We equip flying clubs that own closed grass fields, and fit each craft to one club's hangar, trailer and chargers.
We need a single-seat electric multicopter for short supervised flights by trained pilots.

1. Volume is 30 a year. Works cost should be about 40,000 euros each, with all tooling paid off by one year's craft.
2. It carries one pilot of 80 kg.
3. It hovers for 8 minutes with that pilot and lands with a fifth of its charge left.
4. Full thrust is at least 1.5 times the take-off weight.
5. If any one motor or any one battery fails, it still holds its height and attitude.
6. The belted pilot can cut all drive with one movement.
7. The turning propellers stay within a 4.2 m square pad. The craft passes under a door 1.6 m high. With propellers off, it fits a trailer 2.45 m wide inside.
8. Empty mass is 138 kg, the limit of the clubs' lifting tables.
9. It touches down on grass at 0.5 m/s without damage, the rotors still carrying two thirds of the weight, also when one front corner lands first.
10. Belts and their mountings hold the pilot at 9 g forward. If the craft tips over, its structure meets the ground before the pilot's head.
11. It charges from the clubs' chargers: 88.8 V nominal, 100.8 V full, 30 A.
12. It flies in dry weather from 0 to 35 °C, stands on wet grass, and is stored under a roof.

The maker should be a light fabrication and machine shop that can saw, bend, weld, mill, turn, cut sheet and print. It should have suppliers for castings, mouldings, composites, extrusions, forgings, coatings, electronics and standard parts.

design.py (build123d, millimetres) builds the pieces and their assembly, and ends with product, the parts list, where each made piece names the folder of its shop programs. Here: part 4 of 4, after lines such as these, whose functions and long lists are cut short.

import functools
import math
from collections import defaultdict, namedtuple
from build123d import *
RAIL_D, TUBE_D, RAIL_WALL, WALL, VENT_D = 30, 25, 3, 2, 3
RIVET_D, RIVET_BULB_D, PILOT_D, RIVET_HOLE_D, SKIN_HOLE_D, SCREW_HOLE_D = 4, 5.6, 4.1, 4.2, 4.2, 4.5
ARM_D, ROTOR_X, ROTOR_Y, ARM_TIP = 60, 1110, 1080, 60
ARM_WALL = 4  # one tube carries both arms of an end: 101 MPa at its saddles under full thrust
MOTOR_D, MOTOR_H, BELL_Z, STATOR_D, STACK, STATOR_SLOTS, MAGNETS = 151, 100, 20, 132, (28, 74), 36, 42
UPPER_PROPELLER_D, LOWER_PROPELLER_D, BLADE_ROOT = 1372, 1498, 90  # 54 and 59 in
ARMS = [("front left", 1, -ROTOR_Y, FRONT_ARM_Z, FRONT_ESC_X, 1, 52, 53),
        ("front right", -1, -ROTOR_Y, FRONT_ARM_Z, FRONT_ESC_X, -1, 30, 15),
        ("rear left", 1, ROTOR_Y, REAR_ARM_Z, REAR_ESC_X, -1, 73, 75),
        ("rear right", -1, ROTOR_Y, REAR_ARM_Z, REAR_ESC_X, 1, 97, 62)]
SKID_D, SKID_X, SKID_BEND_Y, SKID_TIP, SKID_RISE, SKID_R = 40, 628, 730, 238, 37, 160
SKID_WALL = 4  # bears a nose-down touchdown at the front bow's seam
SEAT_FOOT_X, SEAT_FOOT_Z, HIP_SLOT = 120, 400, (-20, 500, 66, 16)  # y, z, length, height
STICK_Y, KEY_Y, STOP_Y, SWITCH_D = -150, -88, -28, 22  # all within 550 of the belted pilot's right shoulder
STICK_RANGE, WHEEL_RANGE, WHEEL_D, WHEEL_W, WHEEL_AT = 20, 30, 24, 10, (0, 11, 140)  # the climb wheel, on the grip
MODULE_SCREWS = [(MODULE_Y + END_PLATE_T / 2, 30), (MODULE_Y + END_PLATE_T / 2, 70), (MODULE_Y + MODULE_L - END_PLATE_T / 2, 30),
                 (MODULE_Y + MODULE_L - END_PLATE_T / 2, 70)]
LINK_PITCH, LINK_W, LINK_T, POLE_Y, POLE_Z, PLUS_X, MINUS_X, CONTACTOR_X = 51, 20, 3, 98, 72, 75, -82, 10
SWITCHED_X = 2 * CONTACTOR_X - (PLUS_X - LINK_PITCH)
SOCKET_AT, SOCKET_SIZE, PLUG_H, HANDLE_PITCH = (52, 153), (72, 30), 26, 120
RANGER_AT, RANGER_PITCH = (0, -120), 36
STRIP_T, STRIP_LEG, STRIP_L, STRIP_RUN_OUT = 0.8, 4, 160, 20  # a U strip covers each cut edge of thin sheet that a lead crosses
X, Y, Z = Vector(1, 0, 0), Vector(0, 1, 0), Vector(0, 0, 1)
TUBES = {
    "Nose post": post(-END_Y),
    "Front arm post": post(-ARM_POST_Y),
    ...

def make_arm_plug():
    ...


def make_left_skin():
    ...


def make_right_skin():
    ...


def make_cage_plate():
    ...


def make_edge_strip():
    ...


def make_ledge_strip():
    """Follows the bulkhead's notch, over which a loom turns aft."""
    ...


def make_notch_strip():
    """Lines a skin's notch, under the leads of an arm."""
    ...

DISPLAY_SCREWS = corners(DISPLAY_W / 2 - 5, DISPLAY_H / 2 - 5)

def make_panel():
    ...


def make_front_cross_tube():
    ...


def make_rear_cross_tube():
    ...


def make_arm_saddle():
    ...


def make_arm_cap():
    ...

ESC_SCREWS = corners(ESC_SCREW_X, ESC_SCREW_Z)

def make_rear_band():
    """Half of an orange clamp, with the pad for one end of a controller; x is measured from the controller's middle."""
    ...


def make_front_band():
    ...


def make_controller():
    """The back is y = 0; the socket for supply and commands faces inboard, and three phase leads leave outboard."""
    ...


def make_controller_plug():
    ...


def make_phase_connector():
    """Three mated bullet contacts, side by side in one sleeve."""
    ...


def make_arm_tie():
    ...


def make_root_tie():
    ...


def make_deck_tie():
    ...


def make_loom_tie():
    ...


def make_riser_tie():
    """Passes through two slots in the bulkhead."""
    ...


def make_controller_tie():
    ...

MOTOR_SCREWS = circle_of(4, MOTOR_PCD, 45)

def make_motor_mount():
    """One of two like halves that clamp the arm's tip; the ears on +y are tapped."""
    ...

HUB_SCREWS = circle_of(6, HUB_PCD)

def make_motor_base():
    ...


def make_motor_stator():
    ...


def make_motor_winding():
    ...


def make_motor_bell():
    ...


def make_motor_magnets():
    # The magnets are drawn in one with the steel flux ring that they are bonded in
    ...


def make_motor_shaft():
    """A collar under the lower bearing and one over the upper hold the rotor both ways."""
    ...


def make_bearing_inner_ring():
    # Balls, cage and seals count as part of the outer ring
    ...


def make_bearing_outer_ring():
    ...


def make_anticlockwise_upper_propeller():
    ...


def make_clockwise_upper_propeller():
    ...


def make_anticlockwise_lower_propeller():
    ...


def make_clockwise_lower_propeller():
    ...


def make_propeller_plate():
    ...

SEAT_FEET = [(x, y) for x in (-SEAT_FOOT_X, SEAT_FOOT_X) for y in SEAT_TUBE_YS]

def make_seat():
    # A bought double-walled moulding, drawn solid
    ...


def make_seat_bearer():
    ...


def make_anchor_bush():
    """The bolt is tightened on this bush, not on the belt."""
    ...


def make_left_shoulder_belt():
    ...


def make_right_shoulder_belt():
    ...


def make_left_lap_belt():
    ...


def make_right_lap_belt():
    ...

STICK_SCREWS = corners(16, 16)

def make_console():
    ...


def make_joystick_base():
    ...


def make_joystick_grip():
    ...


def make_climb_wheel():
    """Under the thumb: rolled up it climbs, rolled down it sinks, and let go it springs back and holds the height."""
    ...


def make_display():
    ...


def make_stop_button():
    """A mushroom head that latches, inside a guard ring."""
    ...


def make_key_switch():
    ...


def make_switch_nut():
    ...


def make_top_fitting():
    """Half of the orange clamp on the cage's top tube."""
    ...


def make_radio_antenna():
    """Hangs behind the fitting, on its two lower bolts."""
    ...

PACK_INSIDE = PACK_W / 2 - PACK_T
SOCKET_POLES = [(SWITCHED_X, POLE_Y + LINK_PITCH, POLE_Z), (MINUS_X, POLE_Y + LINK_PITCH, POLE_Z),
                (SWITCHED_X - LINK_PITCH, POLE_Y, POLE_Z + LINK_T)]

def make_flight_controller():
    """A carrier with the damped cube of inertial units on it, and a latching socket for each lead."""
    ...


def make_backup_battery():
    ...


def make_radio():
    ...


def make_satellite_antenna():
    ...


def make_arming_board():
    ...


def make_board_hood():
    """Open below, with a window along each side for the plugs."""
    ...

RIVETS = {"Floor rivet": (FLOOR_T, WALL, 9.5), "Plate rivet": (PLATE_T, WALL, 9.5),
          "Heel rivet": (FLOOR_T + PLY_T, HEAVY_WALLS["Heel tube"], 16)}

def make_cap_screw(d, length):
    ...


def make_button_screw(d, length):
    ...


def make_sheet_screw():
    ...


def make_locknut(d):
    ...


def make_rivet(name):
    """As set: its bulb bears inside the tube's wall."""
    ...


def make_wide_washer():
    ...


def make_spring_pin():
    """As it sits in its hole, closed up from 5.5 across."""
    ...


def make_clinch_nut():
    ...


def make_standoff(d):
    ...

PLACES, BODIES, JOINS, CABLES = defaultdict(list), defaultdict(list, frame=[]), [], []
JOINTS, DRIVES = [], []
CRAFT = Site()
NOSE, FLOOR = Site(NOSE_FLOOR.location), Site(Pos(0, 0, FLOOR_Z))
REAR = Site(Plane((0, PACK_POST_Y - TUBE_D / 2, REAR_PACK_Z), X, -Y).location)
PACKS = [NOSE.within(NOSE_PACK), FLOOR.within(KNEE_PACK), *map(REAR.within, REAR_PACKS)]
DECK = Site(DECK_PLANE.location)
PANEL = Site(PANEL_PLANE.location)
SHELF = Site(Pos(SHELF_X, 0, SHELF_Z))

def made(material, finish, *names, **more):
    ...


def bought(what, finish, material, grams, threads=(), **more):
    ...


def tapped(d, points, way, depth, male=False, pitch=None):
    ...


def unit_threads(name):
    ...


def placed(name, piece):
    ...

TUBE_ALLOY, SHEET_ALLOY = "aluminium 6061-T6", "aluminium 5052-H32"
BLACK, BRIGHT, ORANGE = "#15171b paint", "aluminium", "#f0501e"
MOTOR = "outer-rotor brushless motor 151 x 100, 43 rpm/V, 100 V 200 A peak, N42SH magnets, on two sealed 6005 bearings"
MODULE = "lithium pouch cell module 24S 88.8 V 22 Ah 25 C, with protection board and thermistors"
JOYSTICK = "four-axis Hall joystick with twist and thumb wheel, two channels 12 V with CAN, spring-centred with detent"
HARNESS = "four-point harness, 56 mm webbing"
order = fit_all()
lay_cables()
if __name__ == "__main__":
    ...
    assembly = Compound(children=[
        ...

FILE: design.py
        *placed("Flight controller", make_flight_controller()),  # Flight controller
        *placed("Backup battery", make_backup_battery()),  # Backup battery
        *placed("Radio", make_radio()),  # Radio
        *placed("Satellite antenna", make_satellite_antenna()),  # Satellite antenna
        *placed("Arming board", make_arming_board()),  # Arming board
        *placed("Board hood", make_board_hood()),  # Board hood
        *placed("Panel", make_panel()),  # Panel
        *placed("Display", make_display()),  # Display
        *placed("Stop button", make_stop_button()),  # Stop button
        *placed("Key switch", make_key_switch()),  # Key switch
        *placed("Switch nut", make_switch_nut()),  # Switch nut
        *placed("Top fitting", make_top_fitting()),  # Top fitting
        *placed("Radio antenna", make_radio_antenna()),  # Radio antenna
        *placed("Front cross tube", make_front_cross_tube()),  # Front cross tube
        *placed("Arm saddle", make_arm_saddle()),  # Arm saddle
        *placed("Arm cap", make_arm_cap()),  # Arm cap
        *placed("Rear cross tube", make_rear_cross_tube()),  # Rear cross tube
        *placed("Left skin", make_left_skin()),  # Left skin
        *placed("Cage plate", make_cage_plate()),  # Cage plate
        *placed("Right skin", make_right_skin()),  # Right skin
        *placed("Joystick base", make_joystick_base()),  # Joystick base
        *placed("Joystick grip", make_joystick_grip()),  # Joystick grip
        *placed("Climb wheel", make_climb_wheel()),  # Climb wheel
        *placed("Console", make_console()),  # Console
        *placed("Seat", make_seat()),  # Seat
        *placed("Seat bearer", make_seat_bearer()),  # Seat bearer
        *placed("Left shoulder belt", make_left_shoulder_belt()),  # Left shoulder belt
        *placed("Right shoulder belt", make_right_shoulder_belt()),  # Right shoulder belt
        *placed("Left lap belt", make_left_lap_belt()),  # Left lap belt
        *placed("Right lap belt", make_right_lap_belt()),  # Right lap belt
        *placed("Anchor bush", make_anchor_bush()),  # Anchor bush
        *placed("Arm plug", make_arm_plug()),  # Arm plug
        *placed("Rear band", make_rear_band()),  # Rear band
        *placed("Controller", make_controller()),  # Controller
        *placed("Controller plug", make_controller_plug()),  # Controller plug
        *placed("Phase connector", make_phase_connector()),  # Phase connector
        *placed("Front band", make_front_band()),  # Front band
        *placed("Motor mount", make_motor_mount()),  # Motor mount
        *placed("Motor base", make_motor_base()),  # Motor base
        *placed("Motor stator", make_motor_stator()),  # Motor stator
        *placed("Motor winding", make_motor_winding()),  # Motor winding
        *placed("Bearing outer ring", make_bearing_outer_ring()),  # Bearing outer ring
        *placed("Motor bell", make_motor_bell()),  # Motor bell
        *placed("Motor magnets", make_motor_magnets()),  # Motor magnets
        *placed("Motor shaft", make_motor_shaft()),  # Motor shaft
        *placed("Bearing inner ring", make_bearing_inner_ring()),  # Bearing inner ring
        *placed("Anticlockwise upper propeller", make_anticlockwise_upper_propeller()),  # Anticlockwise upper propeller
        *placed("Propeller plate", make_propeller_plate()),  # Propeller plate
        *placed("Clockwise lower propeller", make_clockwise_lower_propeller()),  # Clockwise lower propeller
        *placed("Arm tie", make_arm_tie()),  # Arm tie
        *placed("Controller tie", make_controller_tie()),  # Controller tie
        *placed("Clockwise upper propeller", make_clockwise_upper_propeller()),  # Clockwise upper propeller
        *placed("Anticlockwise lower propeller", make_anticlockwise_lower_propeller()),  # Anticlockwise lower propeller
        *placed("Root tie", make_root_tie()),  # Root tie
        *placed("Deck tie", make_deck_tie()),  # Deck tie
        *placed("Loom tie", make_loom_tie()),  # Loom tie
        *placed("Riser tie", make_riser_tie()),  # Riser tie
        *placed("Edge strip", make_edge_strip()),  # Edge strip
        *placed("Ledge strip", make_ledge_strip()),  # Ledge strip
        *placed("Notch strip", make_notch_strip()),  # Notch strip
        *placed("Button screw M3x10", make_button_screw(3, 10)),  # Button screw M3x10
        *placed("Button screw M3x8", make_button_screw(3, 8)),  # Button screw M3x8
        *placed("Button screw M4x10", make_button_screw(4, 10)),  # Button screw M4x10
        *placed("Button screw M4x25", make_button_screw(4, 25)),  # Button screw M4x25
        *placed("Button screw M4x35", make_button_screw(4, 35)),  # Button screw M4x35
        *placed("Button screw M4x40", make_button_screw(4, 40)),  # Button screw M4x40
        *placed("Button screw M4x6", make_button_screw(4, 6)),  # Button screw M4x6
        *placed("Button screw M5x10", make_button_screw(5, 10)),  # Button screw M5x10
        *placed("Button screw M5x20", make_button_screw(5, 20)),  # Button screw M5x20
        *placed("Button screw M8x25", make_button_screw(8, 25)),  # Button screw M8x25
        *placed("Button screw M8x40", make_button_screw(8, 40)),  # Button screw M8x40
        *placed("Cap screw M5x25", make_cap_screw(5, 25)),  # Cap screw M5x25
        *placed("Cap screw M5x35", make_cap_screw(5, 35)),  # Cap screw M5x35
        *placed("Cap screw M6x12", make_cap_screw(6, 12)),  # Cap screw M6x12
        *placed("Cap screw M6x16", make_cap_screw(6, 16)),  # Cap screw M6x16
        *placed("Cap screw M6x25", make_cap_screw(6, 25)),  # Cap screw M6x25
        *placed("Cap screw M6x30", make_cap_screw(6, 30)),  # Cap screw M6x30
        *placed("Cap screw M8x80", make_cap_screw(8, 80)),  # Cap screw M8x80
        *placed("Clinch nut", make_clinch_nut()),  # Clinch nut
        *placed("Locknut M4", make_locknut(4)),  # Locknut M4
        *placed("Locknut M5", make_locknut(5)),  # Locknut M5
        *placed("Floor rivet", make_rivet("Floor rivet")),  # Floor rivet
        *placed("Heel rivet", make_rivet("Heel rivet")),  # Heel rivet
        *placed("Plate rivet", make_rivet("Plate rivet")),  # Plate rivet
        *placed("Sheet screw", make_sheet_screw()),  # Sheet screw
        *placed("Spring pin", make_spring_pin()),  # Spring pin
        *placed("Standoff M3", make_standoff(3)),  # Standoff M3
        *placed("Standoff M4", make_standoff(4)),  # Standoff M4
        *placed("Wide washer", make_wide_washer()),  # Wide washer
    ])

    rotors = {f"{name} {level}": hand * way for name, *_, hand, _, _ in ARMS for level, way in (("upper", 1), ("lower", -1))}
    flown = lambda turns, **controls: {**{name: 360 * turns * way for name, way in rotors.items()},
                                       **{name if name == "climb" else f"stick.{name}": angle for name, angle in controls.items()}}
    product = {
        "name": "AirCar single-seat electric multicopter",
        "yearly": 30,
        "pieces": {
            **made(TUBE_ALLOY, BLACK, "Upper rail", "Left lower rail", "Right lower rail", *TUBES, "Clamp bearer", "Boss"),
            **made(TUBE_ALLOY, BRIGHT, "Skid", "Skid bow", "Skid saddle", "Skid cap", "Tube cap", "Front cross tube", "Rear cross tube",
                   "Arm saddle", "Arm cap", "Motor mount", "Seat bearer"),
            **made(TUBE_ALLOY, BLACK, "Propeller plate"),
            **made(SHEET_ALLOY, BRIGHT, "Left skin", "Right skin", "Floor", "Footrest"),
            **made(SHEET_ALLOY, "#3d4654 paint", "Cage plate"),
            **made(SHEET_ALLOY, BLACK, "Bulkhead", "Panel", "Deck", "Console", "Pack tray", "Pack cover"),
            **made("plywood", "plywood", "Nose floor"),
            **made("foam", "black foam", "Pack liner", "Lid seal", "End seal"),
            **made("copper", "tin", "Link"),
            **made("PA12", f"{ORANGE} plastic", "Front band", "Rear band", "Top fitting"),
            **made("PA12", "black plastic", "Board hood"),
            **made("FR4", "green", "Arming board"),
            "Motor base": bought(MOTOR, BLACK, "aluminium", 420, tapped(6, MOTOR_SCREWS, Z, 12)),
            "Motor stator": bought(MOTOR, "steel", "electrical steel M270-35A", 1250),
            "Motor winding": bought(MOTOR, "copper", "copper", 620),
            "Motor bell": bought(MOTOR, BLACK, "aluminium", 560, tapped(6, [(*p, MOTOR_H) for p in HUB_SCREWS], -Z, 14)),
            "Motor magnets": bought(MOTOR, "nickel", "steel", 380),
            "Motor shaft": bought(MOTOR, "steel", "steel", 210),
            "Bearing outer ring": bought(MOTOR, "steel", "steel", 55),
            "Bearing inner ring": bought(MOTOR, "steel", "steel", 25),
            **{f"{hand} {level} propeller": bought(f"carbon propeller {d / 25.4:.0f} x 22 in, {hand.lower()}", "#23282f plastic",
                                                   "carbon fibre", grams)
               for hand in ("Anticlockwise", "Clockwise")
               for level, d, grams in (("upper", UPPER_PROPELLER_D, 480), ("lower", LOWER_PROPELLER_D, 540))},
            "Controller": bought("brushless motor controller 24S 100 V 200 A, CAN, potted in a finned case with a keyed socket", "#55585c paint",
                                 "aluminium", 680, tapped(4, [(x, 0, z) for x, z in ESC_SCREWS], Y, 8)),
            "Controller plug": bought("latching keyed plug 200 A 125 V with signal pins", "black plastic", "PBT-GF30 V0", 45),
            "Phase connector": bought("three pairs of 8 mm bullet contacts 200 A in a sleeve", "black rubber", "brass", 55),
            **{name: bought(f"closed-end blind rivet {RIVET_D} x {length}, aluminium", BRIGHT, "aluminium", 0.5, set=True)
               for name, (_, _, length) in RIVETS.items()},
            "Spring pin": bought("slotted spring pin, heavy, 5 x 12", "stainless steel", "stainless spring steel 301", 1),
            "Wide washer": bought("wide washer 5.3 x 15 x 1.2", "stainless steel", "stainless steel", 1.4),
            "Anchor bush": bought("shouldered harness anchor bush for M8", "zinc steel", "steel", 3),
            **{name: bought("cable tie 5 x 200", "black plastic", "PA6", 1, flexible=True) for name in ("Loom tie", "Riser tie")},
            **{name: bought(f"rubber insert plug for a bore of {d}", "black rubber", "rubber EPDM", grams) for name, d, grams in (
                ("Skid plug", SKID_D - 2 * SKID_WALL, 4), ("Arm plug", ARM_D - 2 * ARM_WALL, 8))},
            **{name: bought("cable tie 5 x 300", "white plastic", "PA6", 1, flexible=True) for name in ("Arm tie", "Root tie", "Deck tie")},
            "Controller tie": bought("cable tie 5 x 500", "white plastic", "PA6", 3, flexible=True),
            **{name: bought(f"rubber {kind} for tube {d} x {RAIL_WALL}", "black rubber", "rubber EPDM", grams) for name, kind, d, grams in (
                ("Upper rail bumper", "bumper", RAIL_D, 16), ("Lower rail bumper", "bumper", TUBE_D, 13), ("Rail plug", "plug", RAIL_D, 9),
                        ("Tube plug", "plug", TUBE_D, 6))},
            **{name: bought(f"self-adhesive rubber edge strip for sheet of 1 to 1.5, {length} long", "#b9bcc0 plastic", "rubber EPDM", grams)
               for name, length, grams in (("Edge strip", STRIP_L, 1.7), ("Ledge strip", 65, 0.7), ("Notch strip", 115, 1.1))},
            "Skid bush": bought("slit rubber bush 35 x 41 x 25, with two lips", "black rubber", "rubber EPDM", 11),
            "Seat": bought("high-back bucket seat, moulded shell", "#575c68 plastic", "HDPE", 5500,
                           tapped(8, [(*p, SEAT_FOOT_Z) for p in SEAT_FEET], Z, 18)),
            **{name: bought(f"{HARNESS}: {name.lower()}", "#d9d5cf fabric" if "shoulder" in name else "#26272a fabric", "fabric", 220)
               for name in ("Left shoulder belt", "Right shoulder belt", "Left lap belt", "Right lap belt")},
            "Joystick base": bought(JOYSTICK, "black plastic", "PA6-GF30", 140, tapped(3, STICK_SCREWS, Z, 8)),
            "Joystick grip": bought(JOYSTICK, "black plastic", "PA6-GF30", 120),
            "Climb wheel": bought(JOYSTICK, "#77756f plastic", "PA6-GF30", 6),
            "Display": bought("flight display 5 in, 12 V 4 W, CAN", "#1c1a3c plastic", "ABS", 220, tapped(3, DISPLAY_SCREWS, -Z, 8)),
            "Stop button": bought("guarded emergency stop button 22 mm, latching, two contacts 24 V 6 A", "red plastic", "PA6", 60,
                                  tapped(SWITCH_D, [(0, 0, 0)], -Z, 14, male=True)),
            "Key switch": bought("key switch 22 mm, two poles 24 V 6 A", "stainless steel", "zinc", 70,
                                 tapped(SWITCH_D, [(0, 0, 0)], -Z, 14, male=True)),
            "Switch nut": bought("panel nut M22 x 1", "nickel", "brass", 7, tapped(SWITCH_D, [(0, 0, 0)], Z, 4)),
            "Radio antenna": bought("telemetry antenna 868 MHz on its bracket", "black plastic", "ABS", 25),
            "Cell module": bought(MODULE, "#b9bcc0 plastic", "aluminium", 9700,
                                  [*tapped(6, [(x, POLE_Y, POLE_Z) for x in (PLUS_X, MINUS_X)], -Z, 14),
                                  *[thread for side in (-1, 1)
                                    for thread in tapped(4, [(side * PACK_INSIDE, *p) for p in MODULE_SCREWS], -X * side, 10)]]),
            "Management board": bought(MODULE, "green", "FR4", 110),
            "Contactor": bought("DC contactor 500 A 120 V with precharge, coil 12 V 6 W", "black plastic", "PA6-GF30 V0", 400,
                                tapped(6, [(x, POLE_Y, POLE_Z) for x in (SWITCHED_X, PLUS_X - LINK_PITCH)], -Z, 14)),
            "Fuse": bought("bolt-down fuse 175 A 125 V", "white plastic", "copper", 45),
            "Fuse holder": bought("two-way fuse holder 125 V DC, with fuses of 3 A and 32 A", "black plastic", "PA6-GF30 V0", 35),
            "Relief vent": bought("battery pressure relief vent M22 x 1 with membrane", "black plastic", "aluminium", 10,
                                  tapped(SWITCH_D, [(0, 0, 0)], Z, 7.5, male=True)),
            "Charge socket": bought("touch-proof charging socket M22, 30 A 125 V with signal pins and sealing cap", "black plastic",
                                    "PBT-GF30 V0", 35, tapped(SWITCH_D, [(0, 0, 0)], -Z, 10, male=True)),
            "Shunt": bought("current shunt 500 A with CAN sensor", "copper", "copper", 50),
            "Pack socket": bought("keyed battery socket 2 x 200 A 125 V with signal pins", "black plastic", "PBT-GF30 V0", 300,
                                  tapped(6, SOCKET_POLES, -Z, 14)),
            "Pack plug": bought("latching keyed battery plug 2 x 200 A 125 V with signal pins", "#c0281e plastic", "PBT-GF30 V0", 130),
            "Pack handle": bought("bow handle 120 mm, M5", "#55585c paint", "aluminium", 50,
                                  tapped(5, [(x, 0) for x in (-HANDLE_PITCH / 2, HANDLE_PITCH / 2)], Z, 12)),
            "Converter": bought("isolated DC converter 60-120 V to 12 V 10 A, fused", "aluminium", "aluminium", 260,
                                unit_threads("Converter")),
            "Flight controller": bought("flight controller 12 V 5 W, two supply inputs, three damped inertial units, CAN",
                                        f"{ORANGE} plastic", "aluminium", 80, unit_threads("Flight controller")),
            "Backup battery": bought("lithium backup battery 11.1 V 3 Ah, with protection, thermistor and charging socket",
                                     "#7a1c2c plastic", "ABS", 260, unit_threads("Backup battery")),
            "Radio": bought("telemetry radio 868 MHz, 5 V 1 W", "black plastic", "aluminium", 40, unit_threads("Radio")),
            "Satellite antenna": bought("satellite navigation receiver with antenna, 5 V", "white plastic", "ASA", 45,
                                        unit_threads("Satellite antenna")),
            "Height sensor": bought("laser height sensor 40 m, 5 V", "black plastic", "ABS", 22,
                                    tapped(3, [(x, 0) for x in (-RANGER_PITCH / 2, RANGER_PITCH / 2)], Z, 8)),
            **{name: {"bought": name.replace(kind, standard), "finish": "stainless steel"}
               for name in PLACES for kind, standard in (("Cap screw", "ISO4762"), ("Button screw", "ISO7380"),
                                                         ("Locknut", "ISO10511")) if name.startswith(kind)},
            "Sheet screw": {"bought": "TAPPING 4.2x13"}, "Clinch nut": {"bought": "CLINCH M4"},
            "Standoff M3": {"bought": "STANDOFF M3x8"}, "Standoff M4": {"bought": "STANDOFF M4x8"},
        },
        "bodies": BODIES,
        "joins": JOINS,
        "joints": JOINTS,
        # With an 80 kg pilot it hovers at 2370 rpm and 16 N m on the upper rotors, 2050 rpm and 18 N m on the lower: 37 kW in all.
        # At 3000 rpm a pair lifts 1070 N, 1.8 times its share, and a lower rotor takes 40 N m.
        "drives": DRIVES,
        "tools": [{"on": "Seat-1", "at": [0, 0, 620], "payload_kg": 80}],
        "balances": True,
        "carries": [{"on": ["Seat-1"], "newtons": 1000}],
        # Rail 88.8 V, 105 A in hover and 275 A at full thrust from each of four packs, through its contactor, shunt and plug. Each pack
        #   feeds one upper motor and the lower motor diagonally opposite, each by its own 175 A fuse and 16 mm2 pair:
        #   nose pack 1 front right and rear left, knee pack 2 front left and rear right, 3 rear left and front right, 4 rear right and
        #   front left. With one pack out the craft stays in trim, and the other six rotors lift 3100 N against its 2300 N.
        #   A 3 A fuse in each rear pack guards its converter's lead. A 32 A fuse ahead of the contactor leads to the charge socket.
        # Each of the eight motors has its own 200 A controller and three phase leads; it runs without sensors or brake.
        # Rails 12 V A and B, 4 A between them: each from its own 10 A converter, and by a diode from the backup battery, which also
        #   starts the craft. Each has its own 7.5 A fuse and its own pole of the key switch, and either flies the craft alone.
        #   Every lead leaves the arming board through a fuse of its own: flight controller (2 A) and joystick (0.5 A) once from each
        #   rail, with that channel's CAN bus; the display (1 A) and each pack's management board and shunt (0.5 A), with a third bus.
        # Coil rails 12 V A and B, 2 A between them: each behind its own contact of the stop button. Each contactor's coil hangs on both
        #   by diodes, through a 1 A fuse, with no processor or transistor in its way. Key or stop button drops all four contactors,
        #   and so cuts every drive; one short, open lead or blown fuse drops one at most. The flight controller senses both coil rails.
        # Rail 5 V, 1.5 A, from the flight controller: both satellite antennas, the radio and the height sensor, each by its own lead.
        # The flight controller commands each motor controller by a CAN lead of its own. The stick gives pitch, roll and yaw, its
        #   thumb wheel climb and descent.
        "cables": CABLES,
        "order": order,
        "show": [{"move": flown(1), "seconds": 1}, {"move": flown(4, climb=WHEEL_RANGE), "seconds": 1, "steady": True},
                 {"move": flown(7, climb=0, tilt=15), "seconds": 1, "steady": True},
                 {"move": flown(10, tilt=0, lean=15), "seconds": 1, "steady": True},
                 {"move": flown(13, lean=0, turn=15), "seconds": 1, "steady": True},
                 {"move": flown(15, turn=0, climb=-WHEEL_RANGE), "seconds": 1, "steady": True}, {"move": flown(16, climb=0), "seconds": 0.8}],
        "spec": {"grams": 138000, "volts": 88.8},
    }
